To: design team
Subject: kick-off, cup-handling robot arm for station coffee kiosks

A regional transit authority is tendering unmanned coffee kiosks for its stations. Each kiosk needs a six-axis robot arm that takes a cup from the ice dispenser to the coffee machine and on to the serving hatch. We plan 300 arms a year.

**Work.** Most moves carry one full cup, 0.5 kg. A few times a day the arm lifts up to 5 kg of supplies, with the load's centre up to 80 mm beyond the tool face. Reach is 860 mm from shoulder axis to wrist axis. Machines stand all round the base, so the arm must face any direction. It must make a half turn of the base in 2 s with the full load.

**Cup.** 84 mm over the rim and 78 mm below it, tapering to 56 mm at the foot, 130 mm lower. The arm must leave it standing upright on a shelf.

**Kiosk.** The counter frame has four M10 threads on a 160 mm square. The base may take 430 x 380 mm and stand 100 mm high. The complete unit may weigh 28 kg, so that two fitters can carry it in. The authority's repair stands take an arm's foot by M8 screws at 45° pitch on a 132 mm circle. Tools follow ISO 9409-1-31.5-4-M5.

**Supply.** The kiosk cabinet gives 48 V DC at 550 W for motion, 24 V for control, and an Ethernet fieldbus. All of it comes up through the counter. No cable may hang outside the arm, where it would catch cups and dirt.

**Safety and upkeep.** Protection is IP40. Staff restock within reach, so contact must stay within ISO/TS 15066. The arm must hold its load when power fails, and a person must be able to free each joint with motor power off. Depot fitters must be able to exchange any joint with hand tools, from a small stock of spares.

**Design reasoning**

## What each joint has to hold

The worst case is the arm stretched level with 5 kg. The tool face can lie 66 mm beyond the wrist axis and the load 80 mm beyond that, so the load's lever at the shoulder is 860 + 66 + 80 = 1006 mm. That gives 5 x 9.81 x 1.006 = 49 N m. I estimate 55 N m for the arm's own weight, so the shoulder holds about 104 N m. The elbow sees 25 N m from the load and about 36 N m in all.

About the forearm's own axis the load can sit 100 mm aside and 146 mm out, a lever of 177 mm. That is 8.7 N m, and the last joint's weight brings it to just under 10 N m.

With a cup the shoulder needs only about 64 N m: 55 N m, plus 0.8 kg of cup and holder at 1.08 m.

The half turn in 2 s, at 150°/s, leaves 0.8 s for each ramp, or 3.3 rad/s². Even with all 22.5 kg of arm and load placed 1.01 m out, the base needs only 75 N m.

## Two sizes of joint, three of each

One size throughout would give the smallest stock of spares, but it fails at the shoulder. A large joint weighs roughly 2 kg more than a small one. Three more of them, at 0.49, 0.86 and 0.86 m, add 43 N m, and 147 N m is past the joint's rated 120 N m. Small joints can't do the elbow's 36 N m. So base, shoulder and elbow share a 115 mm module, and forearm, wrist and tool share a 77 mm one.

Each module is a T: output flange at one end of the barrel, cap at the other, and a side branch that carries the neighbour. Modules and links meet on spigots of 88 or 52 mm with a ring of twelve screw places and a dowel, so any module fits any place of its size.

## Tubes between the joints

A cast link would need its own tooling for only 300 a year. Drawn 6061 tube needs none: 90 x 3 mm for the upper arm and 58 x 2.5 mm for the forearm. The diameters follow from the screw rings, because the screws slide in along the tube. M4 heads of 7 mm on a 102 mm circle leave 95 mm between them, and M3 heads on 65 mm leave 59.5 mm.

Strength isn't the limit. At the bored seat of the upper tube, 104 N m over 15,960 mm³ is 6.5 MPa. Three times that at the pin holes is 20 MPa, against a fatigue strength of about 95 MPa for 6061-T6. Turned collars are bonded into the tubes, and two pins through each lap hold if the glue lets go.

## Torque inside a 115 mm barrel

A planetary gear with 5 arcmin of play would let the load move 1.5 mm at full stretch. I use strain wave gears, which also leave room for a hollow shaft.

| | Large | Small |
|---|---|---|
| Ratio | 120:1 | 100:1 |
| Motor | 1.6 N m | 0.25 N m |
| Rated output | 120 N m | 10 N m |
| Peak output | 157 N m | 28 N m |
| Speed | 150°/s | 180°/s |

The large rating is (1.6 − 0.15) x 120 x 0.7 = 122 N m, taken as 120. The small motor could give more, but its gear is rated at 10 N m.

A single crossed roller bearing carries each output. At the shoulder's peak torque about 160 N m of tilt acts on the base's 74.2 mm roller circle, which counts as a load of 4.3 kN (2M/d) on a bearing with a static rating of 24.3 kN.

The gear's teeth need its parts in line. The circular spline sits half in the housing and half in the motor can, so it centres the one on the other. The tie bolts are tightened while the motor turns slowly, and the cam takes up what play is left.

## Holding when power fails

The large joints have spring-applied disc brakes on the motor shaft: 1.7 x 120 = 204 N m at the output against 104. Such a brake is too big for the small barrel. There a sprung pin drops between the four teeth of a star wheel, which slips at 0.27 N m, or 27 N m at the output. The joint can sag up to 0.9° before a tooth meets the pin.

A sunk button under each cap feeds that joint's brake from the 24 V supply. It takes a pen to press it, so a cloth can't free the arm.

## Wires through the middle

Motor drives in the cabinet would send eighteen phase leads through the base joint. With a drive board in every module, two power cores and twelve thin wires are enough. They run through a fixed-to-output tube of 13 or 8 mm bore. A grommet at each end grips them, so the twist stays in the tube.

Every section between two boards has plugs at both ends that pass the bare tube, and can be changed alone. The large bridge's heat goes through a pad and an aluminium block to the motor can. Magnet rings on motor shaft and cable tube give both angles, and a cell in the foot keeps the count.

## Cup, foot and counter

A powered gripper would add a moving part to every drink. A fork does the work: its tapered eye carries the cup under the rim, and its 64 mm mouth draws back from the cup's foot once it stands. The cup is 64 mm wide 47 mm above the shelf, so the fork must go down that far. Its 30 mm crank keeps the tool joint's barrel 38 mm clear of the shelf.

The foot bolts to a 10 mm steel plate, and the plate to the frame. A folded stainless cover goes round both and slides off forward without moving the arm.

## Making 300 a year

Housings, 900 of each size, are gravity die cast in A356 round a sand core, because the branch is wider inside than at its mouth. They are heat treated to T6 for their threads, then bored. Caps are moulded in PC-ABS; their mould parts along the slanted seam. Output flanges (7075), collars, cans and shafts are turned, and flat pieces laser cut. Gears, frameless motors, bearings, brakes, magnet rings, seals and plugs are bought.

## Building and exchanging

Each module is filled from the cap side: gear, motor, cable tube, boards. The shoulder is built on the base's empty housing and the wrist on the tool joint's, because their wiring anchors lie inside. Caps go on after a run, and the tool parts last.

For an exchange, the cap comes off. At base, shoulder and wrist the brake is then released and the joint turned, so that each flange screw in turn comes under one hole through the housing. The other three joints' output screws are reached from outside, at the tool joint once the holder's adapter is off. At the shoulder the upper arm comes off first.

## Check against the brief

- **5 kg at 80 mm:** met at the shoulder, with 104 of 120 N m; to be tested at the forearm joint, where just under 10 of 10 N m rests on estimated masses. The fork carries only a cup. The supplies need a tool of their own, which has still to be designed; its weight comes on top, so the wrist must then be kept from bending so far aside.
- **Reach:** met, 490 + 370 = 860 mm.
- **Any direction:** met, ±240° at the base. Ranges are held by the controller alone, with no hard stops, and it must keep the shoulder within 95° of upright. A control fault could over-twist the wires or drive the arm into the plinth, so stops or safety-rated limits have to be worked out.
- **Half turn in 2 s:** met by calculation, with nobody within reach.
- **Daily duty:** to be tested. The large gear has its full life at a mean of 87 N m and 2000 rpm; cup work stays under the torque, but full speed is 3000 rpm.
- **Cup left standing:** to be tested.
- **Base size:** met, 390 x 342 mm with screw heads, and 87 mm high.
- **Mass:** met; 24 kg budgeted, and the parts may sum to about 25 kg.
- **Frame, repair stand and tool face:** met. One of the foot's eight places is left out below the supply socket.
- **48 V, 550 W:** missed at full speed. Shoulder and elbow lifting 5 kg together at full speed take an estimated 13 A, or 624 W, so the controller holds such lifts to 100°/s. Of the 624 W, 523 W is 140 N m at 150°/s through gears at 70%; a third less of that leaves about 450 W.
- **24 V and fieldbus:** met, through one socket in the foot; the bus signal, in loose wires beside the power cores, is to be tested.
- **No outside cables:** missed behind the foot, where the supply cable lies open in the cover's slot. Met along the arm with the fork; a powered tool would need an outside lead from a socket on the forearm. A lid must close the slot, and come off before the cover slides forward. It has to be worked out together with stops for the shoulder: a flat lid would lie in the upper arm's way at 103° from upright, and only the controller keeps the arm from there. The wires' life in twist is to be tested.
- **IP40:** to be tested. Cap seams are 0.2 mm and the caps' pin holes are blind. The 0.5 mm gap round each release button grows to the test wire's 1 mm if the stem stands right aside, so that hole must be narrowed.
- **ISO/TS 15066:** missed at full speed. At full stretch the load passes at 2.6 m/s, but 13.75 kg (half the arm, and the load) striking a chest of 40 kg and 25 N/mm reaches the permitted 280 N at about 0.55 m/s. A safety scanner in the kiosk must hold the arm to a slow speed, set by contact tests, while anyone is within reach. The tests must include clamping against a machine, where the chest's limit is 140 N. Its place and its field have still to be worked out, from the kiosk's layout and the arm's braking time. The model that follows lacks this scanner, the joints' stops or safety-rated limits, the slot's lid, the narrower button holes, the supplies tool and the battery named below; all six hold up its release. There are no joint torque sensors, so contact must be read from motor current, which is to be tested.
- **Holding:** met, with the small joints' sag.
- **Freeing by hand:** met while the 24 V supply is on. In a power cut the buttons are dead, so a 24 V, 4 Ah battery with its charger must go into the kiosk's cabinet with every arm. A changeover switch must put it on the arm's 24 V logic line, which feeds the buttons. At 1.5 A for the line and 0.4 A for a disc brake, it lasts over an hour. A loaded pin must first be relieved by lifting the link.
- **Exchange with hand tools:** met, with two kinds of joint in stock.

design.py (build123d, millimetres) builds the pieces and their assembly, and ends with product, the parts list, where each made piece names the folder of its shop programs. Its other words: bodies: what moves as one, the first standing still; joins: how the copies of a body hold; joints: a tree, each at 0 in the pose drawn; couples: gears, screws, belts and cables; cables: drawn only; order: each copy with the way it comes from, and how far; show: about six seconds of the product at work; stands: false if it is held, hung or bolted down; mounted: what a wall, door or bench holds; yearly: how many are made in a year; spec: the ratings, loads, sizes and flows of such a product; drives: what moves each axis; tools: tool points with their payload; tolerances: datums, sizes and fits that matter, by piece. Part 1 of 3:

FILE: design.py
"""Modular six-axis arm (490 + 370 mm, 5 kg) on its kiosk plinth, with a cup holder."""
import math
from collections import defaultdict, namedtuple
from types import SimpleNamespace

from build123d import *


UPPER_ARM, FOREARM = 490, 370  # between the axes
# The stations of an order: angles of base, shoulder, elbow and forearm
AT_THE_ICE, DRAWN_BACK, AT_THE_COFFEE = (-39.5, -20.3, -97.3, 32), (-75, 8, -130, 15), (-147, -12, -120, 45)
CARRYING, AT_THE_HATCH = (60, 0, -130, 15), (95, -52, -88, 0)
TRAVEL = dict(base=240, shoulder=240, elbow=240, forearm=240, wrist=240, tool=360)  # each way

# A joint module: z = 0 is the output face, +z runs to the cap, +x out of the branch. Each size is (large, small).
MODULE = dict(
    size=("Large", "Small"),
    d=(115, 77), top=(141, 94),  # barrel; crown of the cap
    branch_d=(113, 74), branch_z=(66, 51), branch_x=(67, 49), blend=(9, 8),
    seam_z=(116, 74), seam_slope=(16, 17),  # the cap's seam rises toward the branch
    crown=(33, 22), facet=(32, 22), cap_wall=(2.5, 2), cap_edge=(2.5, 1.5),  # half width of the flat crown; slope beside it
    cap_m=(3, 2.5), cap_boss=(9.6, 7.8), cap_well=(6.2, 5.1),
    button=((40, -24), (18, -19)), button_well=(11, 6), lamps=(((31, 22), (36, 22)), ((15, 20), (19, 20))),
    stem_sunk=(3.5, 1.6),  # a pen works a release button, a finger or a cloth can't: the large stem ends down the hole in its wide well's floor
    vents=(((33, -30),), ((-19, 0), (30, -17))), tick=((8, 3), (6, 2)),  # the cap's pin holes; length and pitch of the zero marks
    flange_d=(112, 73), flange_t=(6, 5),
    face_m=(4, 3), face_n=(12, 12), face_pcd=(102, 65),  # screw ring between modules and links
    spigot=(88, 52), dowel_r=(48, 29), face_tap=(9.5, 7), face_screw=(10, 8),
    dish=(50, 16), dish_z=(7, 4), anchor_z=(7, 0), tube=(15, 9), tube_bore=(13, 8), tube_z=(15, 10),  # cable way
    tube_seal=((15, 21, 3), (9, 13, 3)), tube_ball=((15, 21, 4), (9, 14, 3)), tube_ball_name=("6702-2RS", "679"),  # between rotor shaft and cable tube
    bore=(107, 69), branch_bore=(104, 66), branch_back=(54.5, 35), barrel=(115, 75),  # as cast
    ring_d=(106, 69), ring_z=(7, 5.5), lip=((70, 78, 5), (37, 47, 4)),  # outer clamp ring and output seal
    roller=((60, 90, 13), (30, 55, 10)), roller_z=(12.5, 10), roller_pitch=(74.2, 41.5), roller_d=(4.9, 4),
    clamp_pcd=(98, 62), clamp_n=(12, 8), clamp_z=(32.5, 26), clamp_screw=(25, 20), inner_nip=(0.15, 0.04), shim=(0, 0.1),
    tie_angle=(0, 45), tie_z=(62.5, 51), tie_screw=(55, 45),
    plate_d=(69, 37), plate_t=(3, 2), shoulder=(80, 47), shoulder_z=(38, 24), cup_room=(67, 38),
    gear=(25, 14), spline=(85, 50), spline_w=(10, 6), cam_w=(9, 5.5), spline_z=(51, 40), pitch_d=(63.5, 35.56), cup_l=(21.8, 17.5),
    spline_pcd=(75, 44), spline_n=(16, 8), spline_screw=(16, 12),
    boss=(40, 23), boss_bore=(20, 11), boss_t=(5.3, 3), boss_ring=(2.5, 1.5),  # the cup's boss
    boss_m=(6, 4), boss_n=(8, 6), boss_pcd=(30, 17), boss_screw=(16, 12),
    can_flange=(105, 67), can_d=(90, 67), can_floor=(2.5, 2), can_flat=(45, 27),
    seal=((25, 38, 4), (20, 28, 3)), land=(33, 25), hub=(43, 32),
    ball=((25, 37, 7), (20, 27, 4)), ball_name=("6805", "6704"), washer=((31.4, 36.6, 0.4, 1.6), (23.8, 26.7, 0.25, 0.8)),
    stator=(78, 50), stack=(18, 8), winding=(5, 4), air_gap_d=(58, 35), rim=(2, 1.6), rotor_bore=(46, 26), overhang=(1, 0.5), lead=(1.8, 1.4),
    shaft_bore=(16, 10), shaft_end=(24, 18), flat=(11.3, 8.2), collar=(1, 0.7), clip=((22.9, 1.2), (17, 1.2)),
    pilot=(1.5, 1), rear_d=(100, 67), rear_t=(4.5, 2), rear_lip=(1.4, 1), slot=(9, 7),
    notch_angle=(193, 202), lead_angle=(180, 225),  # where the phase leads leave the can, beside a tie bolt, and where they pass the boards
    brake_z=(105, 72), key_r=(1.5, 1),  # the shaft's shoulder for the brake; corners of the motor encoder hub's bore
    pillar_r=(45, 31), pillar_af=(5.5, 4.5), cap_angles=((60, 141, 219, 300), (180,)), cap_pillar=(29, 18),
    board_angles=((45, 120, 240, 315), (62, 155, 298)), board_pillar=(21, 10), stud=(4, 7), spacer=((6, 4.2), (5.1, 3.5)),
    board_d=(100, 70), board_w=(88, 65), board_x=(39, 22.5), board_gate=(36, 70), eye=((14, 20), (10, 16)), bundle=(6.6, 5.6),
    stack_at=((14, 28), (2, 22)),  # the connector between the two boards
    drop_x=(48.5, 30), drop_z=(88, 69), core=(2.4, 1.6),  # where the harness drops to the branch
    ratio=(120, 100), motor_torque=(1.6, 0.25), gear_torque=((87, 140, 217), (10, 14, 36)),  # the gear's at 2000 rpm, lasting, at peak
    rated=(120, 10), peak=(157, 28), speed=(150, 180),  # the large motor, less 0.15 N m for seals and bearings, through its gear at 70%; the small rated torque is its gear's own
)
L, S = (SimpleNamespace(**{name: pair[k] for name, pair in MODULE.items()}) for k in (0, 1))

FIT, BOND, NIP = 0.03, 0.05, 0.15  # play of a pilot; of a bonded seat; what a clamped race stands proud
PRESS, HUB_PRESS, SEAL_PRESS = 0.01, 0.02, 0.1  # interference of a pressed bearing ring; of a cam or hub; of a shaft seal's rim and lip
SLIP = 0.02  # play of a bearing ring that slides, and of a hub on the rotor shaft
SEAL_LAND, RING_HUB, LEAD_NOTCH = 6, 5, 6  # the rotor shaft's nose; room in its end for the output encoder's hub; width of the leads' notch
LAND_W, RETAINER_LAND = 0.9, 0.55  # the can's shoulders over the front bearing and under its retaining ring
RETAINER_T, RETAINER_WALL, RETAINER_DEPTH, RETAINER_PLAY = 0.5, 1.4, 0.35, 0.1  # light spiral retaining rings and their grooves
# Nonius magnet rings, 6.5 apart: bore, outside and pole pairs of the master track; pole width; from the master track to the nonius track
OUTPUT_RING, MOTOR_RING, POLE, TRACK_PITCH = (16, 29, 32), (42, 55, 64), 1.28, 3.6
RING_T, RING_PLAY, SENSOR_T, SENSOR_AIR = 1, 0.04, 1, 0.4  # a ring and its play on the hub; a soldered sensor and the air under it
HUB_DISC, HUB_WALL = 0.9, (31.4, 34.6)  # what carries the magnet rings
VENT_D, TICK_W, TICK_DEPTH = 1.6, 1, 0.3
VENT_FLOOR = 0.8  # shuts the caps' pin holes to the 1 mm wire of IP40; the modules breathe through the seam
WEB = 2  # under the heads of the flange screws
RUN_GAP, CAP_GAP, CAP_DRAFT, CAP_BOSS_L = 0.5, 0.2, 0.8, 15
SPIGOT_L, SPIGOT_PLAY, DOWEL, DOWEL_L = 3, 0.1, 3, 8
STOCK, CORE_PRINT, LEAD_IN = 2, 14, 0.4  # the castings' machining stock, core prints and chamfers
ENCODER_T, DRIVE_T, BOARD_GAP, BOARD_PLAY = 1, 1.6, 3, 0.2
for m in (L, S):
    m.face_z = m.flange_t + RUN_GAP
    m.roller_top = m.roller_z + m.roller[2]
    m.boss_z = m.spline_z - m.cup_l
    m.shelf_z = m.spline_z + m.spline_w / 2
    m.spline_top = m.spline_z + m.spline_w
    m.cam_top = m.spline_z + m.cam_w
    m.seal_z = m.cam_top + RUN_GAP
    m.floor_z = m.spline_top + m.face_m + RUN_GAP
    m.seal_top = m.seal_z + m.seal[2]
    m.retainer_z = m.seal_top + RETAINER_LAND
    m.front_z, m.groove_top = (m.retainer_z + RETAINER_T + play for play in (RETAINER_PLAY / 2, RETAINER_PLAY))
    m.front_top = m.front_z + m.ball[2]
    m.hub_top = m.front_top + LAND_W
    m.stack_z = m.floor_z + m.can_floor + RUN_GAP + m.winding
    m.magnet_top = m.stack_z + m.stack + m.overhang
    m.back_z = m.magnet_top + m.collar + RUN_GAP
    m.pilot_z = m.stack_z + m.stack + m.winding + RUN_GAP
    m.can_top = m.pilot_z + m.pilot
    m.rear_top = m.can_top + m.rear_t
    m.encoder_z = m.rear_top + m.board_pillar
    m.track_z = m.encoder_z - SENSOR_T - SENSOR_AIR
    m.tube_top = m.track_z - RING_T - HUB_DISC
    m.shaft_z, m.shaft_top = m.spline_z - SEAL_LAND, m.tube_top - RUN_GAP
    m.steady_z = m.shaft_top - RING_HUB - m.tube_ball[2]
    m.drive_z = m.encoder_z + ENCODER_T + BOARD_GAP
    m.drive_top = m.drive_z + DRIVE_T
    m.stem_l = m.top - m.stem_sunk - m.drive_top
    m.pitch, m.clamp_pitch = 360 / m.face_n, 360 / m.clamp_n
    m.seat_d, m.seat_top = m.roller[0] + PRESS * (m is S), m.roller_top - m.inner_nip
    m.ties = [m.tie_angle + 90 * k for k in range(4)]
    m.clamps = [a for a in (m.clamp_pitch * k for k in range(m.clamp_n)) if a not in m.ties]

NOSE_X, NOSE_W, NOSE_BULGE = 45, 58, 1.5  # the small module's teardrop
NOSE_SCREWS, NOSE_SEAT, NOSE_SPOT = ((38, 21), (38, -21)), 84, 8.5
BRAKE_D, BRAKE_L, BRAKE_MAGNET, BRAKE_PCD, BRAKE_EYE = 75, 14, 8, 68, 40
BRAKE_DISC, BRAKE_DISC_T, BRAKE_PLATE, BRAKE_AIR = 60, 2, 1.9, 0.1  # the friction disc, the end plate, and the gap at each lining
BRAKE_SQUARE, BRAKE_SQUARE_R, BRAKE_HUB = 30, 6, 11  # the hub that the disc slides on
BRAKE_DISC_Z = BRAKE_L - BRAKE_PLATE - BRAKE_AIR - BRAKE_DISC_T
GRUB, GRUB_Z, GRUB_ANGLES = (2, 4), L.shaft_top - 2, (135, 225)  # set screws of the large motor encoder's hub
STAR_D, STAR_ROOT, STAR_N, STAR_TOOTH, STAR_T = 32, 26, 4, 3.5, 1.5
FRICTION_D, FRICTION_T, FRICTION_PLAY, CLUTCH_SPRING = 25, 0.5, 0.2, (20.4, 25, 0.4, 1.1)  # the star wheel's slip clutch
STAR_Z = S.brake_z + FRICTION_T
CLUTCH_Z = STAR_Z + STAR_T + FRICTION_T
CLIP_Z = S.shaft_top - 0.8 - RETAINER_T
COIL_X, COIL, COIL_SCREWS, PIN_D, PLUNGER_D, PIN_STROKE = 18, (15, 12, 9), ((21, 8.5), (21, -8.5)), 2.5, 4, 2  # brake solenoid
PIN_Z = STAR_Z + STAR_T / 2
REAR_SCREW_ANGLES = (25, 105, 206, 285)
ANCHOR_T, ANCHOR_EYE, ANCHOR_D, ANCHOR_W, ANCHOR_PCD, ANCHOR_ANGLE = 1, 14, 21, 8, 29, 22.5  # the harness's anchor on the output flange
SINK_X, SINK_Y, SINK_W, SINK_POST, SINK_ARM, SINK_SCREW = (-47, -14), 16, 15, 9, 3, 20  # heat block under the large bridge
PAD_T, PAD_SQUEEZE = 2, 0.4  # the board's screws squeeze the pad by a fifth
SINK_TOP, PAD = L.drive_z - PAD_T + PAD_SQUEEZE, (SINK_X[1] - SINK_X[0], SINK_W, PAD_T)

UPPER_D, UPPER_WALL, UPPER_SEAT = 90, 3, 84.5
UPPER_RIM, UPPER_WEB, UPPER_CONE, UPPER_COLLAR, UPPER_LAP, UPPER_BORE = 6.5, 2.5, 100, 27, 22, 77
FLUTE_D, FLUTE_LEAN = 8, 6  # the screw pockets lean with the collar
FORE_D, FORE_WALL, FORE_SEAT, FORE_LAP, FORE_BORE = 58, 2.5, 53.5, 18, 44
ROOT_RIM, ROOT_CONE, ROOT_COLLAR, LONG_WEB = 14, 62, 25, 7.5
WRIST_RIM, WRIST_CONE, WRIST_COLLAR = 5.5, 65, 54
WRIST_PIN_D, WRIST_PIN_R, WRIST_PIN_ANGLE = 2, 34, 60  # pin hole in the collar's rim
ADAPTER_MARK, ADAPTER_PIN_ANGLE, TOOL_MARK = 270, 170, 210  # zero ticks and pin hole on the elbow adapter's rim; ticks on the tool flange's
ADAPTER_D, ADAPTER_RIM, ADAPTER_T, ADAPTER_WEB, ADAPTER_FLOOR, ADAPTER_ROOM = 112, 16, 20, 10.5, 6, 73
LAP_PIN, LAP_PIN_L, LAP_PLAY = 4, 6, 0.1  # two pins through each bonded lap, flush and painted over; room for the glue
UPPER_SPAN = UPPER_ARM - 2 * L.branch_x
FORE_SPAN = FOREARM - S.branch_z - S.branch_x
IO_ANGLE, IO_FLAT, IO_Z, IO_PLATE, IO_SCREWS = 270, 26.5, 30, (42, 26, 3), 35  # the tool socket's plate on the wrist collar
IO_WINDOW, IO_BOARD, IO_STAND, IO_THREAD, IO_KEY, IO_NUT = (29, 19), (27, 17), 6, (10, 0.75), 4.2, (13, 2)

TOOL_D, TOOL_T, TOOL_ADAPTER_D, TOOL_ADAPTER_T = 73, 12, 70, 20
TOOL_SINK = 5.5  # the adapter's screw heads
ISO_PCD, ISO_BORE, ISO_PILOT, ISO_PIN = 31.5, 20, 40, 5  # ISO 9409-1-31.5-4-M5
HOLDER_W, HOLDER_NECK, HOLDER_CRANK, HOLDER_DROP, HOLDER_REACH, HOLDER_RING = 28, 14, 45, 30, 138, 88
HOLDER_T, HOLDER_R = 8, 12  # a stock plate and its bend radius
HOLDER_HOLE, HOLDER_MOUTH = 78, 64  # lowered to the cup's foot, the fork draws back from it
HOLDER_TOP, HOLDER_TONGUE, HOLDER_PLAY = 3, 16.5, 0.4  # the tongue in the adapter's pocket
HOLDER_SCREWS, HOLDER_WEB = ((-10, 5), (-10, -3.5)), 13  # off centre, so that the holder goes on only one way up
CUP_RIM, CUP_FOOT, CUP_H, CUP_LIP = 84, 56, 132, 2
CUP_TAPER = (HOLDER_HOLE - CUP_FOOT) / (CUP_H - CUP_LIP)  # on the diameter

FOOT_D, FOOT_T, FOOT_H, FOOT_PCD, FOOT_ROOM, FOOT_ROOF, FOOT_EYE = 149, 11, 77, 132, 96, (62, 68), 44
FOOT_PIN, FOOT_PIN_L, FOOT_PIN_ANGLE, FOOT_PIN_DEPTH, FOOT_SLOT = 6, 16, 22.5, 7, 2  # two dowels in the plate; a hole and a slot in the sole
FOOT_ANGLES = [a for a in range(0, 360, 45) if a != 90]
INLET_Y, INLET_Z, INLET_D, INLET_SQUARE, INLET_PITCH = 53.5, 34, 20, 25, 19.8  # M23 flange socket
CELL_D, CELL_L, CELL_BOX, FUSE = 14.5, 25, (31, 17.5, 12), (2.4, 7)  # 1/2 AA, its holder and its fuse
HATCH_Z, HATCH_PLATE, HATCH_WINDOW, HATCH_SCREWS = 45, (50, 28, 1.5), (33, 21), 41
PLINTH_W, PLINTH_FRONT, PLINTH_BACK, PLINTH_CORNER, PLINTH_H, PLINTH_SLOT = 390, -182, 148, 110, 85, 120
PLINTH_T, PLINTH_R, PLINTH_RELIEF = 1.5, 1.5, 1
PLINTH_BREAK = 0.25  # on both sides of the cut edges
PLINTH_GATE = (206, 32)  # the opening in the rear skirts, which lets the cover slide off forward past plate, foot and screws
STRIP = (132, 10, 2)  # rubber strip along each rear edge
MOUNT_W, MOUNT_T, MOUNT_BOLTS, MOUNT_SCREWS, MOUNT_EAR, MOUNT_WINDOW, MOUNT_EYE = 200, 10, 160, 226, 10, (120, 50), 80

# Mated plugs (width, depth, height, pitch), and where they stand on the drive boards (kind, mouth, way out)
PLUGS = {"Large power plug": (10.2, 22, 5.2, 5), "Large motor plug": (12, 22, 5.2, 3.5), "Large signal plug": (22, 7.5, 2, 0),
         "Small power plug": (8, 8, 2, 2), "Small motor plug": (8.5, 7.5, 2, 1.5), "Small signal plug": (14, 6, 3, 0), "Brake plug": (4, 6, 3, 1)}
L.ports = dict(tube_power=("Large power plug", (0, 13), 270), tube_signal=("Large signal plug", (0, -14), 90),
               branch_power=("Large power plug", (37, 11), 0), branch_signal=("Large signal plug", (37, -9), 0),
               motor=("Large motor plug", (-37, 0), 180), brake=("Brake plug", (-36, -16), 204),
               wrist_power=("Small power plug", (13, -2), 180))  # behind a 5 A fuse; the elbow uses it in place of tube_power
S.ports = dict(tube_power=("Small power plug", (0, 10), 270), tube_signal=("Small signal plug", (1, -10.5), 90),
               branch_power=("Small power plug", (21.5, 10.5), 0), branch_signal=("Small signal plug", (21, -9), 0),
               motor=("Small motor plug", (-17, -17), 225), brake=("Brake plug", (21.5, 2), 0))
LEG_D, LEG_BACK = 1.9, 20.3  # the large power and motor sockets stand in holes
SIGNAL_D, BRAKE_LEAD, LAMP_D, STEM_D = 3.4, 0.8, 2, 2.5
SIGNAL_R, CROSS_ASIDE, CROSS_IN, CROSS_OUT = 11, 4, 4.6, 7  # the elbow's crossed signal leads: bend radius, spacing, heights over the board

# Metric screws: pitch, clearance hole, counterbore, cap head, key; button head, its height
Metric = namedtuple("Metric", "pitch clear sink head key button dome")
METRIC = {2: Metric(0.4, 2.4, 4.2, 3.8, 1.5, 0, 0), 2.5: Metric(0.45, 2.9, 5, 4.5, 2, 4.7, 1.4), 3: Metric(0.5, 3.4, 6, 5.5, 2.5, 5.7, 1.65),
          4: Metric(0.7, 4.5, 7.5, 7, 3, 7.6, 2.2), 5: Metric(0.8, 5.5, 9.5, 8.5, 4, 0, 0), 6: Metric(1, 6.6, 11, 10, 5, 0, 0), 8: Metric(1.25, 9, 14, 13, 6, 0, 0)}
UP, DOWN = (0, 0, 1), (0, 0, -1)
ON = (Align.CENTER, Align.CENTER, Align.MIN)
UNDER = (Align.CENTER, Align.CENTER, Align.MAX)
OUTWARD = (Align.MIN, Align.CENTER)


# ---------------------------------------------------------------- features

# A row of like holes: their mouths, the way out of the metal, size and depth; kind is drill, flat, ream, tap or sink.
Holes = namedtuple("Holes", "mouths out d depth kind through", defaults=("drill", False))


def polar(r, angle, z=0):
    return (r * math.cos(math.radians(angle)), r * math.sin(math.radians(angle)), z)


def circle_of(pcd, count, z, start=0):
    return [polar(pcd / 2, start + 360 * k / count, z) for k in range(count)]


def slope(angle):
    return math.tan(math.radians(angle))


def drilled_depth(row):
    return row.depth + 2.5 * METRIC[row.d].pitch


def drill(rows):
    for row in rows:
        with Locations(*[Plane(mouth, z_dir=row.out) for mouth in row.mouths]):
            if row.kind == "sink":
                Cone(row.d / 2 - row.depth, row.d / 2, row.depth, align=UNDER, mode=Mode.SUBTRACT)
            else:
                Cylinder(row.d / 2, row.depth, align=UNDER, mode=Mode.SUBTRACT)
            if row.kind == "tap" and not row.through:
                Cylinder((row.d - METRIC[row.d].pitch) / 2, drilled_depth(row), align=UNDER, mode=Mode.SUBTRACT)


def chamfered(section):
    """The corners (radius, z) of a turned section given as (diameter, z) or (diameter, z, chamfer)."""
    points, corners = [Vector(p[0] / 2, p[1]) for p in section], []
    for k, p in enumerate(points):
        if len(section[k]) > 2:
            corners += [p + (points[n % len(points)] - p).normalized() * section[k][2] for n in (k - 1, k + 1)]
        else:
            corners.append(p)
    return [(p.X, p.Y) for p in corners]


def half(section):
    with BuildSketch(Plane.XZ) as sketch:
        Polygon(*chamfered(section), align=None)
    return sketch.sketch


def band(inner, outer, low, high):
    return [(inner, low), (outer, low), (outer, high), (inner, high)]


def keyed_bore(m, play=0, corner=0):
    """The rotor shaft's end with its flat."""
    with BuildSketch() as sketch:
        Circle((m.shaft_end + play) / 2)
        with Locations((m.flat + FIT + play / 2, 0)):
            Rectangle(m.shaft_end, m.shaft_end, align=OUTWARD, mode=Mode.SUBTRACT)
        if corner:
            fillet(sketch.vertices().group_by(Axis.X)[-1], corner)
    return sketch.sketch


def branch(m):
    """The branch's face, z pointing out of it."""
    return Pos(m.branch_x, 0, m.branch_z) * Rot(0, 90, 0)


def spot(frame, point):
    return tuple((frame * Pos(*point)).position)


def way(frame, direction):
    return tuple(Vector(spot(frame, direction)) - frame.position)


def dowel_at(m, z=0):
    return polar(m.dowel_r, m.pitch / 5, z)


def clamp_pin_at(m, z):
    """The pin that clocks the outer clamp ring in the housing"""
    return polar(m.clamp_pcd / 2, 180 - m.clamp_pitch / 2, z)


def service_way(m, z, out, depth, kind="flat"):
    """With the cap off and the brake released, each flange screw is turned under this way and drawn through it, so a module comes off whole"""
    return Holes([polar(m.face_pcd / 2, -m.clamp_pitch / 2, z)], out, METRIC[m.face_m].sink, depth, kind, True)


def tapped_face(m, frame):
    """The screw ring and dowel hole of a face that takes a flange or a collar."""
    return [Holes([spot(frame, p) for p in circle_of(m.face_pcd, m.face_n, 0, m.pitch / 2)], way(frame, UP), m.face_m, m.face_tap, "tap"),
            Holes([spot(frame, dowel_at(m))], way(frame, UP), DOWEL, DOWEL_L - 2.5, "ream")]


def sunk_ring(m, z, side, web, reach, start):
    """Counterbored screws through a face at z, their heads on that side (1 or -1) of it."""
    size = METRIC[m.face_m]
    return [Holes(circle_of(m.face_pcd, m.face_n, z + side * reach, start), (0, 0, side), size.sink, reach - web, "flat"),
            Holes(circle_of(m.face_pcd, m.face_n, z, start), (0, 0, -side), size.clear, web, through=True)]


def dowel_hole(m, z, out):
    return Holes([dowel_at(m, z)], out, DOWEL + 0.1, 3, "flat")


def rim_marks(m, d, angle):
    """The outer and inner ends of three ticks on the rim of a piece that lies under an output flange."""
    length, pitch = m.tick
    return [[spot(Rot(0, 0, angle), (d / 2, k, z)) for z in (TICK_W, -length)] for k in (-pitch, 0, pitch)]


def engrave(marks, angle):
    for outer, inner in marks:
        with BuildSketch(Plane(outer, x_dir=DOWN, z_dir=polar(1, angle))) as tick:
            SlotCenterPoint((0, 0), (math.dist(outer, inner), 0), TICK_W)
        extrude(tick.sketch, TICK_DEPTH, both=True, mode=Mode.SUBTRACT)


# ---------------------------------------------------------------- housings and caps

def seam(m, lift=0):
    return Plane((0, 0, m.seam_z + lift), x_dir=(0, 1, 0), z_dir=(-slope(m.seam_slope), 0, 1))


def housing_skin(m):
    """Barrel and branch with their blend, longer than the piece at all three ends."""
    with BuildPart() as skin:
        with Locations((0, 0, -20)):
            Cylinder(m.d / 2, m.top + 40, rotation=(0, 0, 180), align=ON)
        with Locations(branch(m) * Pos(0, 0, 10)):
            Cylinder(m.branch_d / 2, m.branch_x + 10, align=UNDER)
        fillet(skin.edges().filter_by(GeomType.BSPLINE), m.blend)
        if m is S:
            x, y, _ = polar(m.d / 2 - 0.2, nose_angle())
            with BuildSketch(Plane.XY.offset(m.branch_z + 3)):
                with BuildLine():
                    Polyline((NOSE_X, NOSE_W / 2), (x, y), (x, -y), (NOSE_X, -NOSE_W / 2))
                    ThreePointArc((NOSE_X, -NOSE_W / 2), (NOSE_X + NOSE_BULGE, 0), (NOSE_X, NOSE_W / 2))
                make_face()
            extrude(amount=m.top - m.branch_z + 10, dir=UP)
    return skin.part


def nose_angle():
    """Where the teardrop's flanks leave the barrel."""
    return math.degrees(math.atan2(NOSE_W / 2, NOSE_X) + math.acos(S.d / 2 / math.hypot(NOSE_X, NOSE_W / 2)))


def housing_room(m, past=CORE_PRINT):
    """The cored hollow, which runs on past the three mouths"""
    front, waist, mouth = m.roller[1] - 2 * STOCK, m.cup_room - 2 * STOCK, m.spigot - 2 * STOCK
    shelf = m.shelf_z + STOCK
    with BuildPart() as side:
        revolve(half([(0, 5 - m.branch_x), (m.branch_bore, 5 - m.branch_x), (m.branch_bore, m.branch_back - m.branch_x, 3),
                      (mouth, m.branch_back + 1 - m.branch_x, 1.5), (mouth, past), (0, past + 2)]), Axis.Z)
    with BuildPart() as room:
        add(branch(m) * side.part)
        revolve(Rot(0, 0, 180) * half([(0, 0), (m.barrel, 0), (m.barrel, shelf + 5), (m.barrel / 2, shelf + 6.5), (0, shelf + 6.5)]),
                Axis.Z, mode=Mode.SUBTRACT)  # wall of the gear room
        revolve(Rot(0, 0, 180) * half([(0, -past - 2), (front, -past), (front, m.roller_top - 2 * STOCK, 2), (waist, m.shoulder_z - STOCK), (waist, shelf - 1),
                      (m.bore, shelf, 3), (m.bore, m.top + past / 2), (0, m.top + past / 2 + 2)]), Axis.Z)
    return room.part


def housing_bores(m):
    """(diameter, from, to) of the clamp ring's recess, bearing seat, shoulder, cup room, spline seat and shelf."""
    return [(m.ring_d, m.face_z, m.roller_z + NIP), (m.roller[1], m.roller_z + NIP, m.roller_top), (m.shoulder, m.roller_top, m.shoulder_z),
            (m.cup_room, m.shoulder_z, m.spline_z), (m.spline, m.spline_z, m.shelf_z), (m.can_flange + 1, m.shelf_z, m.shelf_z + 8)]


def housing_holes(m):
    size = METRIC[m.face_m]
    rows = dict(
        clamp=Holes(circle_of(m.clamp_pcd, m.clamp_n, m.roller_z), DOWN, size.clear, m.shelf_z - m.roller_z, through=True),
        pin=Holes([clamp_pin_at(m, m.roller_z)], DOWN, DOWEL + 0.2, 4, "flat"),
        way=service_way(m, m.face_z, DOWN, m.shelf_z + 8 - m.face_z, "drill"),
        lip=service_way(m, m.top - 5, UP, m.top + 3 - m.branch_z - m.branch_bore / 2),
        heads=Holes([polar(m.clamp_pcd / 2, a, m.shelf_z) for a in m.clamps], UP, size.sink - 0.1, m.shelf_z - m.clamp_z, "flat"),
        spline=Holes(circle_of(m.spline_pcd, m.spline_n, m.spline_z, 15), UP, m.face_m, m.spline_screw - m.spline_w + 1.2, "tap"))
    rows["face"], rows["dowel"] = tapped_face(m, branch(m))
    if m is S:
        rows["spots"] = Holes([(x, y, NOSE_SEAT + 4) for x, y in NOSE_SCREWS], UP, NOSE_SPOT, 4, "flat")
        rows["nose"] = Holes([(x, y, NOSE_SEAT) for x, y in NOSE_SCREWS], UP, m.cap_m, 5, "tap")
    return rows


def zero_marks(m):
    """Three ticks at the output end and three at the branch, on each side: (x, z) of each tick's inner and outer end, and the radius that it lies on."""
    length, pitch = m.tick
    return [mark for k in (-pitch, 0, pitch) for mark in (((k, m.face_z + length), (k, m.face_z - TICK_W), m.d / 2),
                                                          ((m.branch_x - length, m.branch_z + k), (m.branch_x + TICK_W, m.branch_z + k), m.branch_d / 2))]


def housing(m):
    skin, room = housing_skin(m), housing_room(m)
    with BuildPart() as part:
        add(skin)
        split(bisect_by=Plane.XY.offset(m.face_z))
        split(bisect_by=Plane.YZ.offset(m.branch_x), keep=Keep.BOTTOM)
        split(bisect_by=seam(m), keep=Keep.BOTTOM)
        add(room, mode=Mode.SUBTRACT)
        for d, low, high in housing_bores(m):
            with Locations((0, 0, low)):
                Cylinder(d / 2, high - low, align=ON, mode=Mode.SUBTRACT)
        with Locations(branch(m)):
            Cylinder(m.spigot / 2, SPIGOT_L + 1, align=UNDER, mode=Mode.SUBTRACT)
        drill([Holes([(0, 0, m.roller_z + NIP)], DOWN, m.roller[1] + 2 * LEAD_IN, LEAD_IN, "sink"),
               Holes([(m.branch_x, 0, m.branch_z)], (1, 0, 0), m.spigot + 2 * LEAD_IN, LEAD_IN, "sink"), *housing_holes(m).values()])
        for radius in (m.d / 2, m.branch_d / 2):
            with BuildSketch(*[Plane.XZ.offset(side * radius) for side in (1, -1)]):
                for inner, outer, _ in (mark for mark in zero_marks(m) if mark[2] == radius):
                    SlotCenterPoint(outer, inner, TICK_W)
            extrude(amount=TICK_DEPTH, both=True, mode=Mode.SUBTRACT)
    return part.part


def cap_plan(m, z, inset):
    r = m.d / 2 - inset
    with BuildSketch(Plane.XY.offset(z)) as plan:
        if m is L:
            Circle(r)
        else:
            x, y, _ = polar(r, nose_angle())
            nose_x = NOSE_X - inset
            nose_y = y - (nose_x - x) / slope(nose_angle())
            with BuildLine():
                ThreePointArc((x, y), (-r, 0), (x, -y))
                Line((x, -y), (nose_x, -nose_y))
                ThreePointArc((nose_x, -nose_y), (nose_x + NOSE_BULGE, 0), (nose_x, nose_y))
                Line((nose_x, nose_y), (x, y))
            make_face()
    return plan.sketch


def cap_form(m, wall=0):
    """The cap's outside, or with a wall its inside, down to below the seam."""
    low = m.seam_z - m.d / 2 * slope(m.seam_slope) - 2 - wall
    with BuildPart() as form:
        loft([cap_plan(m, z, wall + (z - m.seam_z) * slope(CAP_DRAFT)) for z in (low, m.top - wall)], ruled=True)
        for side in (1, -1):
            facet = Plane((0, side * m.crown, m.top), z_dir=(0, side * slope(m.facet), 1))
            split(bisect_by=facet.offset(-wall), keep=Keep.BOTTOM)
        roof = [f for f in form.faces() if f.normal_at().Z > 0.5]
        eaves = [e for e in form.edges() if sum(e in f.edges() for f in roof) == 1]
        fillet(eaves, max(m.cap_edge - wall, 1))
    return form.part


def cap_seats(m):
    """Where the cap's bosses stand: on pillars, and on the small housing's nose."""
    return [polar(m.pillar_r, a, m.rear_top + m.cap_pillar) for a in m.cap_angles] + [(x, y, NOSE_SEAT) for x, y in NOSE_SCREWS if m is S]


def above_seam(m):
    """What the cap may fill: all above the seam, and the feet of the bosses that reach below it."""
    with BuildPart() as space:
        with Locations(seam(m, CAP_GAP)):
            Box(3 * m.d, 3 * m.d, m.top, align=ON)
        with Locations(*cap_seats(m)):
            Cone(m.cap_boss / 2, m.cap_boss / 2 + CAP_BOSS_L * slope(1), CAP_BOSS_L, align=ON)
    return space.part


def cap_room(m):
    """The hollow under the cap, round its bosses."""
    form, tall = cap_form(m, m.cap_wall), CAP_BOSS_L
    with BuildPart() as room:
        add(form)
        with Locations(*cap_seats(m)):
            Cone(m.cap_boss / 2, m.cap_boss / 2 + tall * slope(1), tall, align=ON, mode=Mode.SUBTRACT)
        with Locations((*m.button, m.top - 1.8 * m.cap_wall)):
            Cone(m.button_well / 2 + 1.5, m.button_well / 2 + 2, tall, align=ON, mode=Mode.SUBTRACT)
    return room.part


def cap_outside(m):
    """The cap's skin with its screw wells, button well, lamp holes and pin holes."""
    form, tall = cap_form(m), CAP_BOSS_L
    with BuildPart() as outside:
        add(form)
        with Locations(*[(x, y, z + 2) for x, y, z in cap_seats(m)]):
            Cone(m.cap_well / 2, m.cap_well / 2 + tall * slope(1), tall, align=ON, mode=Mode.SUBTRACT)
            Cylinder(METRIC[m.cap_m].clear / 2, 2, align=UNDER, mode=Mode.SUBTRACT)
        with Locations((*m.button, m.top - m.cap_wall)):
            Cone(m.button_well / 2, m.button_well / 2 + 1, tall, align=ON, mode=Mode.SUBTRACT)
            Cylinder(STEM_D / 2 + 0.5, 0.8 * m.cap_wall, align=UNDER, mode=Mode.SUBTRACT)
        with Locations(*[(x, y, m.top) for x, y in m.lamps]):
            Cylinder(LAMP_D / 2 + 0.05, m.cap_wall, align=UNDER, mode=Mode.SUBTRACT)
        with Locations(*[(x, y, m.top) for x, y in m.vents]):
            Cylinder(VENT_D / 2, m.cap_wall - VENT_FLOOR, align=UNDER, mode=Mode.SUBTRACT)
    return outside.part


def cap(m):
    outside, room, space = cap_outside(m), cap_room(m), above_seam(m)
    with BuildPart() as part:
        add(outside)
        add(room, mode=Mode.SUBTRACT)
        add(space, mode=Mode.INTERSECT)
    return part.part


# ---------------------------------------------------------------- a module's output

def flange_section(m):
    """The large cup stands on the flange itself, the small one on the inner clamp plate.
    The cup screws draw the small plate down on the seat; a shim under the race, chosen to the measured race and seat, makes its rim nip by 0.03 to 0.05."""
    pilot, pilot_top = m.boss_bore - FIT, m.boss_z + m.boss_t - 0.5
    boss = [(m.boss - FIT, m.seat_top), (m.boss - FIT, m.boss_z, 0.3), (pilot, m.boss_z)] if m is L else [(pilot, m.seat_top)]
    return [(m.spigot - 8, -SPIGOT_L), (m.spigot - SPIGOT_PLAY, -SPIGOT_L, 0.5), (m.spigot - SPIGOT_PLAY, 0), (m.flange_d, 0, 0.3), (m.flange_d, m.flange_t, 0.3),
            (m.lip[0], m.flange_t), (m.lip[0], m.roller_z - m.shim, 0.5), (m.seat_d, m.roller_z - m.shim), (m.seat_d, m.seat_top, 0.5),
            *boss, (pilot, pilot_top, 0.3), (m.tube, pilot_top, 0.3), (m.tube, m.tube_z),
            (m.tube_bore, m.tube_z), (m.tube_bore, m.dish_z, 2), (m.dish, m.dish_z), (m.dish + 6, 0), (m.spigot - 10, 0)]


def flange_holes(m):
    face = m.boss_z if m is L else m.seat_top
    grip = m.boss_z + m.boss_t + m.boss_ring - face
    rows = [*sunk_ring(m, 0, 1, WEB, m.flange_t, m.pitch / 2), dowel_hole(m, 0, DOWN),
            Holes(circle_of(m.face_pcd, m.face_n, 0), DOWN, m.face_m, m.flange_t, "tap", True),
            Holes(circle_of(m.boss_pcd, m.boss_n, face), UP, m.boss_m, m.boss_screw - grip + 1.5, "tap"),
            Holes(anchor_screws(m.anchor_z), DOWN, 3, 5.8, "tap")]
    return rows + ([Holes(plate_screws(m.seat_top), UP, 4, 8.5, "tap")] if m is L else [])


def anchor_screws(z):
    return circle_of(ANCHOR_PCD, 2, z, ANCHOR_ANGLE)


def plate_screws(z):
    return circle_of((L.boss + L.roller[0]) / 2 + 1, L.boss_n, z, 180 / L.boss_n)


def output_flange(m):
    with BuildPart() as part:
        revolve(half(flange_section(m)), Axis.Z)
        drill(flange_holes(m))
    return part.part


def outer_clamp_section(m):
    return [(m.lip[1], m.ring_z, 0.4), (m.ring_d - 0.1, m.ring_z, 0.4), (m.ring_d - 0.1, m.roller_z, 0.5), (m.lip[1], m.roller_z, 0.3)]


def outer_clamp_holes(m):
    return [Holes(circle_of(m.clamp_pcd, m.clamp_n, m.roller_z), UP, m.face_m, m.roller_z - m.ring_z, "tap", True),
            Holes([clamp_pin_at(m, m.roller_z)], UP, DOWEL, m.roller_z - m.ring_z, "ream", True), service_way(m, m.roller_z, UP, m.roller_z - m.ring_z)]


def outer_clamp_ring(m):
    with BuildPart() as part:
        revolve(half(outer_clamp_section(m)), Axis.Z)
        drill(outer_clamp_holes(m))
    return part.part


def inner_clamp_section(m):
    low, top = max(m.roller_top, m.seat_top), m.roller_top + m.plate_t
    eye = [(m.boss, top)] if m is L else [(m.boss + 1, top), (m.boss, m.boss_z), (m.boss_bore, m.boss_z)]
    return [(eye[-1][0], low, 0.4), (m.plate_d, low, 0.3), (m.plate_d, top, 0.3), *eye]


def inner_clamp_holes(m):
    top = m.roller_top + m.plate_t
    if m is L:
        return [Holes(plate_screws(top), UP, 4.5, m.plate_t, through=True), Holes(plate_screws(top), UP, 9, 2.25, "sink")]
    return [Holes(circle_of(m.boss_pcd, m.boss_n, m.boss_z), UP, m.boss_m + 0.3, m.boss_z - m.roller_top, through=True)]


def inner_clamp_plate(m):
    with BuildPart() as part:
        revolve(half(inner_clamp_section(m)), Axis.Z)
        drill(inner_clamp_holes(m))
    return part.part


def cup_clamp_ring(m):
    with BuildPart() as part:
        with BuildSketch():
            Circle(m.boss / 2 + 0.75)
            Circle(m.boss_bore / 2 - 0.5, mode=Mode.SUBTRACT)
            with PolarLocations(m.boss_pcd / 2, m.boss_n):
                Circle(m.boss_m / 2 + 0.15, mode=Mode.SUBTRACT)
        extrude(amount=m.boss_ring)
    return part.part


def cable_tube_section(m, grind=0):
    """Ground outside, for the flange's bore, its lip seal, its bearing and the output encoder's hub."""
    d, edge = m.tube - SLIP + grind, 0.2 + grind / 2
    return [(m.tube_bore, m.tube_z), (d, m.tube_z, edge), (d, m.tube_top, edge), (m.tube_bore, m.tube_top)]


def cable_tube(m):
    with BuildPart() as part:
        revolve(half(cable_tube_section(m)), Axis.Z)
    return part.part


def make_cable_anchor():
    with BuildPart() as part:
        with BuildSketch():
            SlotCenterToCenter(ANCHOR_PCD, ANCHOR_W, rotation=ANCHOR_ANGLE)
            Circle(ANCHOR_D / 2)
            Circle(ANCHOR_EYE / 2, mode=Mode.SUBTRACT)
            with Locations(*anchor_screws(0)):
                Circle(METRIC[3].clear / 2, mode=Mode.SUBTRACT)
        extrude(amount=ANCHOR_T)
    return part.part


# ---------------------------------------------------------------- a module's motor

def can_section(m):
    """The pilot on the circular spline and the seats of seal and front bearing are bored from one end, in one chucking."""
    groove = m.spline + 2.8  # the O-ring lies round the circular spline
    flange = [(m.can_flange, m.tie_z, 0.4), (m.can_d, m.tie_z)] if m is L else []
    ledge = [(m.stator + BOND, m.hub_top)] if m is L else [(m.stator + BOND, m.stack_z), (m.stator - m.rim, m.stack_z), (m.stator - m.rim, m.hub_top)]
    return [(groove, m.shelf_z), (m.can_flange, m.shelf_z, 0.5), *flange, (m.can_d, m.can_top, 0.3), (m.stator + BOND, m.can_top, 0.3),
            *ledge, (m.land, m.hub_top),
            (m.land, m.front_top), (m.ball[1] - PRESS, m.front_top), (m.ball[1] - PRESS, m.seal_top, 0.2), (m.seal[1], m.seal_top), (m.seal[1], m.spline_top, 0.3),
            (m.spline, m.spline_top), (m.spline, m.shelf_z + 0.8), (groove, m.shelf_z + 0.8)]


def can_recesses(m):
    """(inner, outer, from, to): room for the spline's screw heads, and for the end winding."""
    return [(m.hub, m.spline - 0.2, m.spline_top, m.floor_z), (m.hub, m.stator - m.rim - 0.2, m.floor_z + m.can_floor, m.hub_top)]


def can_groove(m):
    """For the retaining ring under the front bearing's outer ring: (diameter, from, to)."""
    return m.ball[1] + 2 * RETAINER_DEPTH, m.retainer_z, m.groove_top


def rear_screws(m, z):
    """The large rear plate has screws of its own; the small one is held by its pillars."""
    return [polar((m.stator + m.can_d) / 4, a, z) for a in REAR_SCREW_ANGLES] if m is L else [polar(m.pillar_r, a, z) for a in m.board_angles + m.cap_angles]


def can_holes(m):
    return [Holes([polar(m.clamp_pcd / 2, a, m.shelf_z) for a in m.ties], DOWN, METRIC[m.face_m].clear, m.tie_z - m.shelf_z, through=True),
            Holes(rear_screws(m, m.can_top), UP, m.cap_m, 6.5, "tap"), service_way(m, m.shelf_z, DOWN, m.tie_z - m.shelf_z)]


def tie_slots(m):
    """Ways down to the tie bolts, and the flat that the harness passes."""
    with BuildSketch() as sketch:
        with PolarLocations(m.clamp_pcd / 2 + 5, 4, m.tie_angle):
            SlotCenterToCenter(10, m.slot)
        with Locations((m.can_flat, 0)):
            Rectangle(12, m.rear_d, align=OUTWARD)
    return sketch.sketch


def motor_can(m):
    slots = tie_slots(m)
    with BuildPart() as part:
        revolve(half(can_section(m)), Axis.Z)
        for recess in (*can_recesses(m), (m.land, *can_groove(m))):
            revolve(half(band(*recess)), Axis.Z, mode=Mode.SUBTRACT)
        if m is S:
            extrude(Pos(0, 0, m.tie_z) * slots, m.can_top, mode=Mode.SUBTRACT)
            with Locations((m.can_flat, 0, PIN_Z - COIL[2] / 2 - RUN_GAP)):  # notch under the solenoid
                Box(10, COIL[1] + 1, 5, align=ON, mode=Mode.SUBTRACT)
        with Locations(Rot(0, 0, m.notch_angle) * Pos(m.can_d / 2, 0, m.stack_z + m.stack + 0.5)):  # notch for the phase leads
            Box(m.can_d - m.stator + 4, LEAD_NOTCH, 10, align=ON, mode=Mode.SUBTRACT)
        drill(can_holes(m))
    return part.part


def shaft_section(m, grind=0):
    """The nose holds a lip seal on the cable tube, and the far end the tube's bearing.
    Cam and front bearing slide as far as their grooves, and are pressed on from there, so the seal's land stays unscored."""
    end, seat, drum = m.shaft_end - SLIP + grind, m.ball[0] + PRESS + grind, m.rotor_bore - FIT + grind
    collar_top, step, edge, drum_z = m.magnet_top + m.collar, m.ball[0] + 2, 0.2 + grind / 2, m.hub_top + RUN_GAP
    seal, seal_top, steady = m.tube_seal[1], m.shaft_z + m.tube_seal[2], m.tube_ball[1] - PRESS - grind
    cam, land = m.shaft_end + HUB_PRESS + grind, seat - SLIP
    return [(seal, m.shaft_z, 0.3), (end, m.shaft_z, edge + 0.1), (end, shaft_grooves(m)[0][1]), (cam, m.spline_z), (cam, m.cam_top),
            (land, m.cam_top, edge), (land, m.retainer_z), (seat, m.groove_top), (seat, m.front_top),
            (step, m.front_top), (step, drum_z), (drum, drum_z, edge + 0.3), (drum, m.magnet_top), (m.rotor_bore + 3, m.magnet_top),
            (m.rotor_bore + 3, collar_top), (step, collar_top), (step, m.back_z), (seat, m.back_z), (seat, m.brake_z, edge),
            (end, m.brake_z), (end, m.shaft_top, edge + 0.1), (steady, m.shaft_top, edge + 0.1), (steady, m.steady_z),
            (m.tube_ball[1] - 2, m.steady_z), (m.tube_ball[1] - 2, m.steady_z - 1), (m.shaft_bore, m.steady_z - 1), (m.shaft_bore, seal_top), (seal, seal_top)]


def shaft_grooves(m):
    """For a DIN 471 circlip under the wave generator, and retaining rings under the front bearing and over the small encoder hub: (diameter, from, to)."""
    grooves = [(m.clip[0], m.spline_z - m.clip[1] - RETAINER_PLAY, m.spline_z), (m.ball[0] - 2 * RETAINER_DEPTH, m.retainer_z, m.groove_top)]
    return grooves + [(m.shaft_end - 2 * RETAINER_DEPTH, CLIP_Z - RETAINER_PLAY, CLIP_Z + RETAINER_T)] * (m is S)


def shaft_flats(m):
    return [(m.shaft_z, m.cam_top), (m.brake_z, m.shaft_top)]


def rotor_shaft(m):
    with BuildPart() as part:
        revolve(half(shaft_section(m)), Axis.Z)
        for d, low, high in shaft_grooves(m):
            revolve(half(band(d, m.rotor_bore, low, high)), Axis.Z, mode=Mode.SUBTRACT)
        for low, high in shaft_flats(m):
            with Locations((m.flat + 2, 0, low)):
                Box(4, m.shaft_end, high - low, align=ON, mode=Mode.SUBTRACT)
    return part.part


def rear_section(m):
    low, washer_top, pilot = m.back_z, m.back_z + m.ball[2] + m.washer[3], m.stator + BOND
    top, eye = washer_top + m.rear_lip, m.ball[0] + 2
    brake_pilot = [(m.hub - 0.05, m.rear_top), (m.hub - 0.05, top, 0.4)] if m is L else []
    return [(m.ball[1] + SLIP, low, 0.3), (m.hub, low, 0.3), (m.hub, m.pilot_z), (pilot, m.pilot_z, 0.3), (pilot, m.can_top), (m.rear_d, m.can_top, 0.3),
            (m.rear_d, m.rear_top, 0.3), *brake_pilot, (eye, top), (eye, washer_top), (m.ball[1] + SLIP, washer_top)]


def rear_holes(m):
    rows, thick = [Holes(rear_screws(m, m.rear_top), UP, METRIC[m.cap_m].clear, m.rear_t, through=True)], m.rear_t + m.pilot
    if m is S:
        return rows + [Holes([(x, y, m.rear_top) for x, y in COIL_SCREWS], UP, 2, thick, "tap", True)]
    return rows + [Holes([polar(m.pillar_r, a, m.rear_top) for a in m.board_angles + m.cap_angles], UP, m.cap_m, m.rear_t, "tap", True),
                   Holes(circle_of(BRAKE_PCD, 3, m.rear_top), UP, 3, thick, "tap", True), Holes(sink_screws(m.rear_top), UP, 3, m.rear_t, "tap", True)]


def sink_screws(z):
    return [(SINK_X[0] + SINK_POST / 2, SINK_Y + side * 3.5, z) for side in (1, -1)]


SINK_GRIP = SINK_SCREW - L.stud
SINK_HOLES = [Holes(sink_screws(SINK_TOP), UP, METRIC[3].sink, SINK_TOP - L.rear_top - SINK_GRIP, "flat"),
              Holes(sink_screws(L.rear_top), DOWN, METRIC[3].clear, SINK_GRIP, through=True)]


def make_heat_block():
    """Stands on the rear plate and reaches under the large bridge: its heat goes through a pad, this block and the motor can to the housing"""
    with BuildPart() as part:
        with BuildSketch(Plane.XZ.offset(-SINK_Y)):
            with Locations((SINK_X[0], SINK_TOP)):
                Rectangle(SINK_X[1] - SINK_X[0], SINK_ARM, align=(Align.MIN, Align.MAX))
                Rectangle(SINK_POST, SINK_TOP - L.rear_top, align=(Align.MIN, Align.MAX))
        extrude(amount=SINK_W / 2, both=True)
        drill(SINK_HOLES)
    return part.part


def lead_slot(m):
    with BuildSketch() as sketch:
        with PolarLocations(m.clamp_pcd / 2 + 3, 1, m.notch_angle):
            SlotCenterToCenter(10, LEAD_NOTCH)
    return sketch.sketch


def coil_slot():
    with BuildSketch() as sketch:
        with Locations((COIL_X - 1.5, 0)):
            RectangleRounded(24, COIL[1] + 0.4, 2.5, align=OUTWARD)
    return sketch.sketch


def rear_plate(m):
    slots = tie_slots(m) + ([lead_slot(m), coil_slot()] if m is S else lead_slot(m))
    with BuildPart() as part:
        revolve(half(rear_section(m)), Axis.Z)
        extrude(slots, m.top, mode=Mode.SUBTRACT)
        drill(rear_holes(m))
    return part.part


def star_outline(bore):
    with BuildSketch() as star:
        Circle(STAR_ROOT / 2)
        with PolarLocations(0, STAR_N, 180 / STAR_N):
            RectangleRounded(STAR_D / 2, STAR_TOOTH, 0.3, align=OUTWARD)
        fillet([v for v in star.vertices() if abs(math.hypot(v.X, v.Y) - STAR_ROOT / 2) < 0.01], 0.8)
        Circle(bore / 2, mode=Mode.SUBTRACT)
    return star.sketch


def make_star_wheel():
    """Lies between two keyed bronze washers under 75 N of spring: it holds the wrist with 0.27 N m, and slips if the pin drops in at speed"""
    blank = star_outline(S.shaft_end + FRICTION_PLAY)
    with BuildPart() as part:
        extrude(blank, STAR_T)
    return part.part


def make_friction_washer():
    bore = keyed_bore(S, FRICTION_PLAY)
    with BuildPart() as part:
        Cylinder(FRICTION_D / 2, FRICTION_T, align=ON)
        extrude(bore, FRICTION_T, mode=Mode.SUBTRACT)
    return part.part


def motor_hub_section(m, bore=0):
    """Keyed on the shaft's flat. The large hub is held by two set screws; the clutch spring presses the small one against a retaining ring."""
    (inner, outer), pilot, seat = HUB_WALL, MOTOR_RING[0] - RING_PLAY, m.track_z - RING_T
    if m is L:
        low, floor = m.brake_z + BRAKE_HUB, m.shaft_top
        neck = [(outer, low, 0.3)]
    else:
        low, floor, web = CLUTCH_Z + 0.3, CLIP_Z, CLUTCH_Z + CLUTCH_SPRING[3]
        neck = [(CLUTCH_SPRING[0] - 0.4, low, 0.2), (CLUTCH_SPRING[0] - 0.4, web), (outer, web, 0.3)]
    return [(bore, low), *neck, (outer, m.tube_top), (MOTOR_RING[1], m.tube_top, 0.2), (MOTOR_RING[1], seat, 0.2), (pilot, seat), (pilot, seat + RING_T / 2, 0.2),
            (inner, seat + RING_T / 2, 0.2), (inner, floor), (bore, floor)]


GRUB_HOLES = [Holes([polar(HUB_WALL[1] / 2, a, GRUB_Z)], polar(1, a), GRUB[0], (HUB_WALL[1] - L.shaft_end) / 2 + 0.1, "tap", True) for a in GRUB_ANGLES]

def motor_encoder_hub(m):
    bore = keyed_bore(m, corner=m.key_r)
    with BuildPart() as part:
        revolve(half(motor_hub_section(m)), Axis.Z)
        extrude(bore, m.top, mode=Mode.SUBTRACT)
        if m is L:
            drill(GRUB_HOLES)
    return part.part


def output_hub_section(m):
    """Pressed on the cable tube until its lip meets the tube's end; it stands just over the tube's bearing."""
    bore, hub, pilot = m.tube - SLIP - HUB_PRESS, m.tube + 2.4, OUTPUT_RING[0] - RING_PLAY
    low, seat = m.shaft_top - RING_HUB + RUN_GAP, m.track_z - RING_T
    return [(bore, low, 0.3), (hub, low, 0.2), (hub, m.tube_top), (OUTPUT_RING[1], m.tube_top, 0.2), (OUTPUT_RING[1], seat, 0.2), (pilot, seat),
            (pilot, m.track_z, 0.3), (m.tube_bore, m.track_z, 0.2), (m.tube_bore, m.tube_top), (bore, m.tube_top)]


def output_encoder_hub(m):
    with BuildPart() as part:
        revolve(half(output_hub_section(m)), Axis.Z)
    return part.part


def board_outline(m, eye, guard):
    with BuildSketch() as sketch:
        Circle(m.board_d / 2)
        if m.board_w < m.board_d:
            Rectangle(m.d, m.board_w, mode=Mode.INTERSECT)
        with Locations((m.board_x, 0)):  # the harness drops here
            RectangleRounded(20, m.board_gate, 1.5, align=OUTWARD, mode=Mode.SUBTRACT)
        with PolarLocations(math.hypot(*m.ports["motor"][1]) + 1.5, 1, m.lead_angle):  # the phase leads rise here
            RectangleRounded(20, m.slot + 2, 1.5, align=OUTWARD, mode=Mode.SUBTRACT)
        if m is L:
            with PolarLocations(m.board_x + 2, 1, m.ports["brake"][2]):
                RectangleRounded(20, 5, 1.5, align=OUTWARD, mode=Mode.SUBTRACT)
        if guard:  # holds harness and leads off the motor's magnet ring
            Circle(MOTOR_RING[1] / 2 + 1)
        for angle in m.cap_angles:
            with PolarLocations(m.pillar_r + 5, 1, angle):
                SlotCenterToCenter(10, m.pillar_af + 2.5, mode=Mode.SUBTRACT)
        Circle(eye / 2, mode=Mode.SUBTRACT)
    return sketch.sketch


def board(m, eye, thickness, hole, guard=False):
    outline = board_outline(m, eye, guard)
    with BuildPart() as part:
        extrude(outline, thickness)
        with Locations(*[polar(m.pillar_r, a) for a in m.board_angles]):
            Hole((hole + BOARD_PLAY) / 2)
    return part.part


def make_large_housing():
    return housing(L)


def make_large_cap():
    return cap(L)


def make_large_output_flange():
    return output_flange(L)


def make_large_outer_clamp_ring():
    return outer_clamp_ring(L)


def make_large_inner_clamp_plate():
    return inner_clamp_plate(L)


def make_large_cup_clamp_ring():
    return cup_clamp_ring(L)


def make_large_cable_tube():
    return cable_tube(L)


def make_large_motor_can():
    return motor_can(L)


def make_large_rotor_shaft():
    return rotor_shaft(L)


def make_large_rear_plate():
    return rear_plate(L)


def make_large_motor_encoder_hub():
    return motor_encoder_hub(L)


def make_large_output_encoder_hub():
    return output_encoder_hub(L)


def make_large_encoder_board():
    bare = board(L, L.eye[0], ENCODER_T, L.spacer[1])
    with BuildPart() as part:
        add(bare)
        with BuildSketch():  # the heat block rises here, beside the phase leads
            with Locations((SINK_X[1] + RUN_GAP, SINK_Y)):
                RectangleRounded(L.board_d / 2, SINK_W + 3, 1.5, align=(Align.MAX, Align.CENTER))
            with Locations((L.ports["motor"][1][0] - 1.5, SINK_Y / 2)):
                Rectangle(20, SINK_Y, align=(Align.MAX, Align.CENTER))
            with Locations(polar(L.pillar_r, L.cap_angles[1])):
                Rectangle(20, SINK_Y, align=Align.MAX)
        extrude(amount=ENCODER_T, mode=Mode.SUBTRACT)
    return part.part


def make_large_drive_board():
    bare = board(L, L.eye[1], DRIVE_T, L.cap_m)
    with BuildPart() as part:
        add(bare)
        for port, legs in (("tube_power", 2), ("branch_power", 2), ("motor", 3)):
            kind, mouth, angle = L.ports[port]
            with Locations(Pos(*mouth) * Rot(0, 0, angle) * Pos(-LEG_BACK, 0)):
                with GridLocations(0, PLUGS[kind][3], 1, legs):
                    Hole(LEG_D / 2)
    return part.part


def make_small_housing():
    return housing(S)


def make_small_cap():
    return cap(S)


def make_small_output_flange():
    return output_flange(S)


def make_small_outer_clamp_ring():
    return outer_clamp_ring(S)


def make_small_inner_clamp_plate():
    return inner_clamp_plate(S)


def make_small_cup_clamp_ring():
    return cup_clamp_ring(S)


def make_small_cable_tube():
    return cable_tube(S)


def make_small_motor_can():
    return motor_can(S)


def make_small_rotor_shaft():
    return rotor_shaft(S)


def make_small_rear_plate():
    return rear_plate(S)


def make_small_motor_encoder_hub():
    return motor_encoder_hub(S)


def make_small_output_encoder_hub():
    return output_encoder_hub(S)


def make_small_encoder_board():
    return board(S, S.eye[0], ENCODER_T, S.spacer[1], guard=True)


def make_small_drive_board():
    return board(S, S.eye[1], DRIVE_T, S.cap_m)


# ---------------------------------------------------------------- links

def collar_section(m, rim, cone, length, tube, seat, lap, bore):
    """A collar that stands on a branch and carries a tube."""
    return [(bore, -SPIGOT_L, 1), (m.spigot - SPIGOT_PLAY, -SPIGOT_L, 0.5), (m.spigot - SPIGOT_PLAY, 0), (m.branch_d, 0), (m.branch_d, rim, 0.6), (cone, rim),
            (tube + 0.6, length, 0.3), (seat - LAP_PLAY, length), (seat - LAP_PLAY, length + lap, 1), (bore, length + lap, 1)]


def lap_holes(d, wall, *heights):
    """Reamed through tube and collar together, once the link has cured in its fixture; the pins hold if the glue lets go."""
    return [Holes([(side * d / 2, 0, z) for z in heights], (side, 0, 0), LAP_PIN, wall + 0.5, "ream", True) for side in (1, -1)]


UPPER_COLLAR_PINS = lap_holes(UPPER_SEAT, (UPPER_SEAT - UPPER_BORE) / 2, UPPER_COLLAR + UPPER_LAP / 2)
WRIST_COLLAR_PINS, ROOT_COLLAR_PINS = (lap_holes(FORE_SEAT, (FORE_SEAT - FORE_BORE) / 2, z) for z in (WRIST_COLLAR + FORE_LAP / 2, -ROOT_COLLAR - FORE_LAP / 2))
UPPER_COLLAR_SECTION = collar_section(L, UPPER_RIM, UPPER_CONE, UPPER_COLLAR, UPPER_D, UPPER_SEAT, UPPER_LAP, UPPER_BORE)
UPPER_COLLAR_HOLES = [*sunk_ring(L, 0, 1, UPPER_WEB, UPPER_RIM, L.pitch / 2), dowel_hole(L, 0, DOWN)]
FLUTES = list(zip(circle_of(L.face_pcd, L.face_n, UPPER_RIM, L.pitch / 2),
                  circle_of(L.face_pcd - 2 * UPPER_COLLAR * slope(FLUTE_LEAN), L.face_n, UPPER_RIM + UPPER_COLLAR, L.pitch / 2)))


def make_upper_collar():
    with BuildPart() as part:
        revolve(half(UPPER_COLLAR_SECTION), Axis.Z)
        for floor, mouth in FLUTES:
            with BuildSketch(Plane(floor)):
                Circle(FLUTE_D / 2)
            extrude(amount=math.dist(floor, mouth), dir=(Vector(mouth) - floor).normalized(), mode=Mode.SUBTRACT)
        drill(UPPER_COLLAR_HOLES + UPPER_COLLAR_PINS)
    return part.part


WRIST_COLLAR_SECTION = collar_section(S, WRIST_RIM, WRIST_CONE, WRIST_COLLAR, FORE_D, FORE_SEAT, FORE_LAP, FORE_BORE)
IO_SEAT = Rot(0, 0, IO_ANGLE) * Pos(IO_FLAT, 0, IO_Z) * Rot(0, 90, 0)  # x runs toward the wrist, z out of the collar
IO_SPOTS = [(side * IO_SCREWS / 2, 0, 0) for side in (1, -1)]
WRIST_COLLAR_HOLES = [*sunk_ring(S, 0, 1, WEB, WRIST_COLLAR, S.pitch / 2), dowel_hole(S, 0, DOWN),
                      Holes([polar(WRIST_PIN_R, WRIST_PIN_ANGLE)], DOWN, WRIST_PIN_D, WRIST_RIM, through=True),
                      Holes([spot(IO_SEAT, p) for p in IO_SPOTS], way(IO_SEAT, UP), 2.5, IO_FLAT - FORE_BORE / 2 + 0.2, "tap", True)]


def make_wrist_collar():
    with BuildPart() as part:
        revolve(half(WRIST_COLLAR_SECTION), Axis.Z)
        with Locations(IO_SEAT):
            Box(IO_PLATE[0] + 0.5, WRIST_CONE, 10, align=ON, mode=Mode.SUBTRACT)
        with BuildSketch(Plane(IO_SEAT)):
            RectangleRounded(*IO_WINDOW, 3.5)
        extrude(amount=-8, mode=Mode.SUBTRACT)
        drill(WRIST_COLLAR_HOLES + WRIST_COLLAR_PINS)
    return part.part
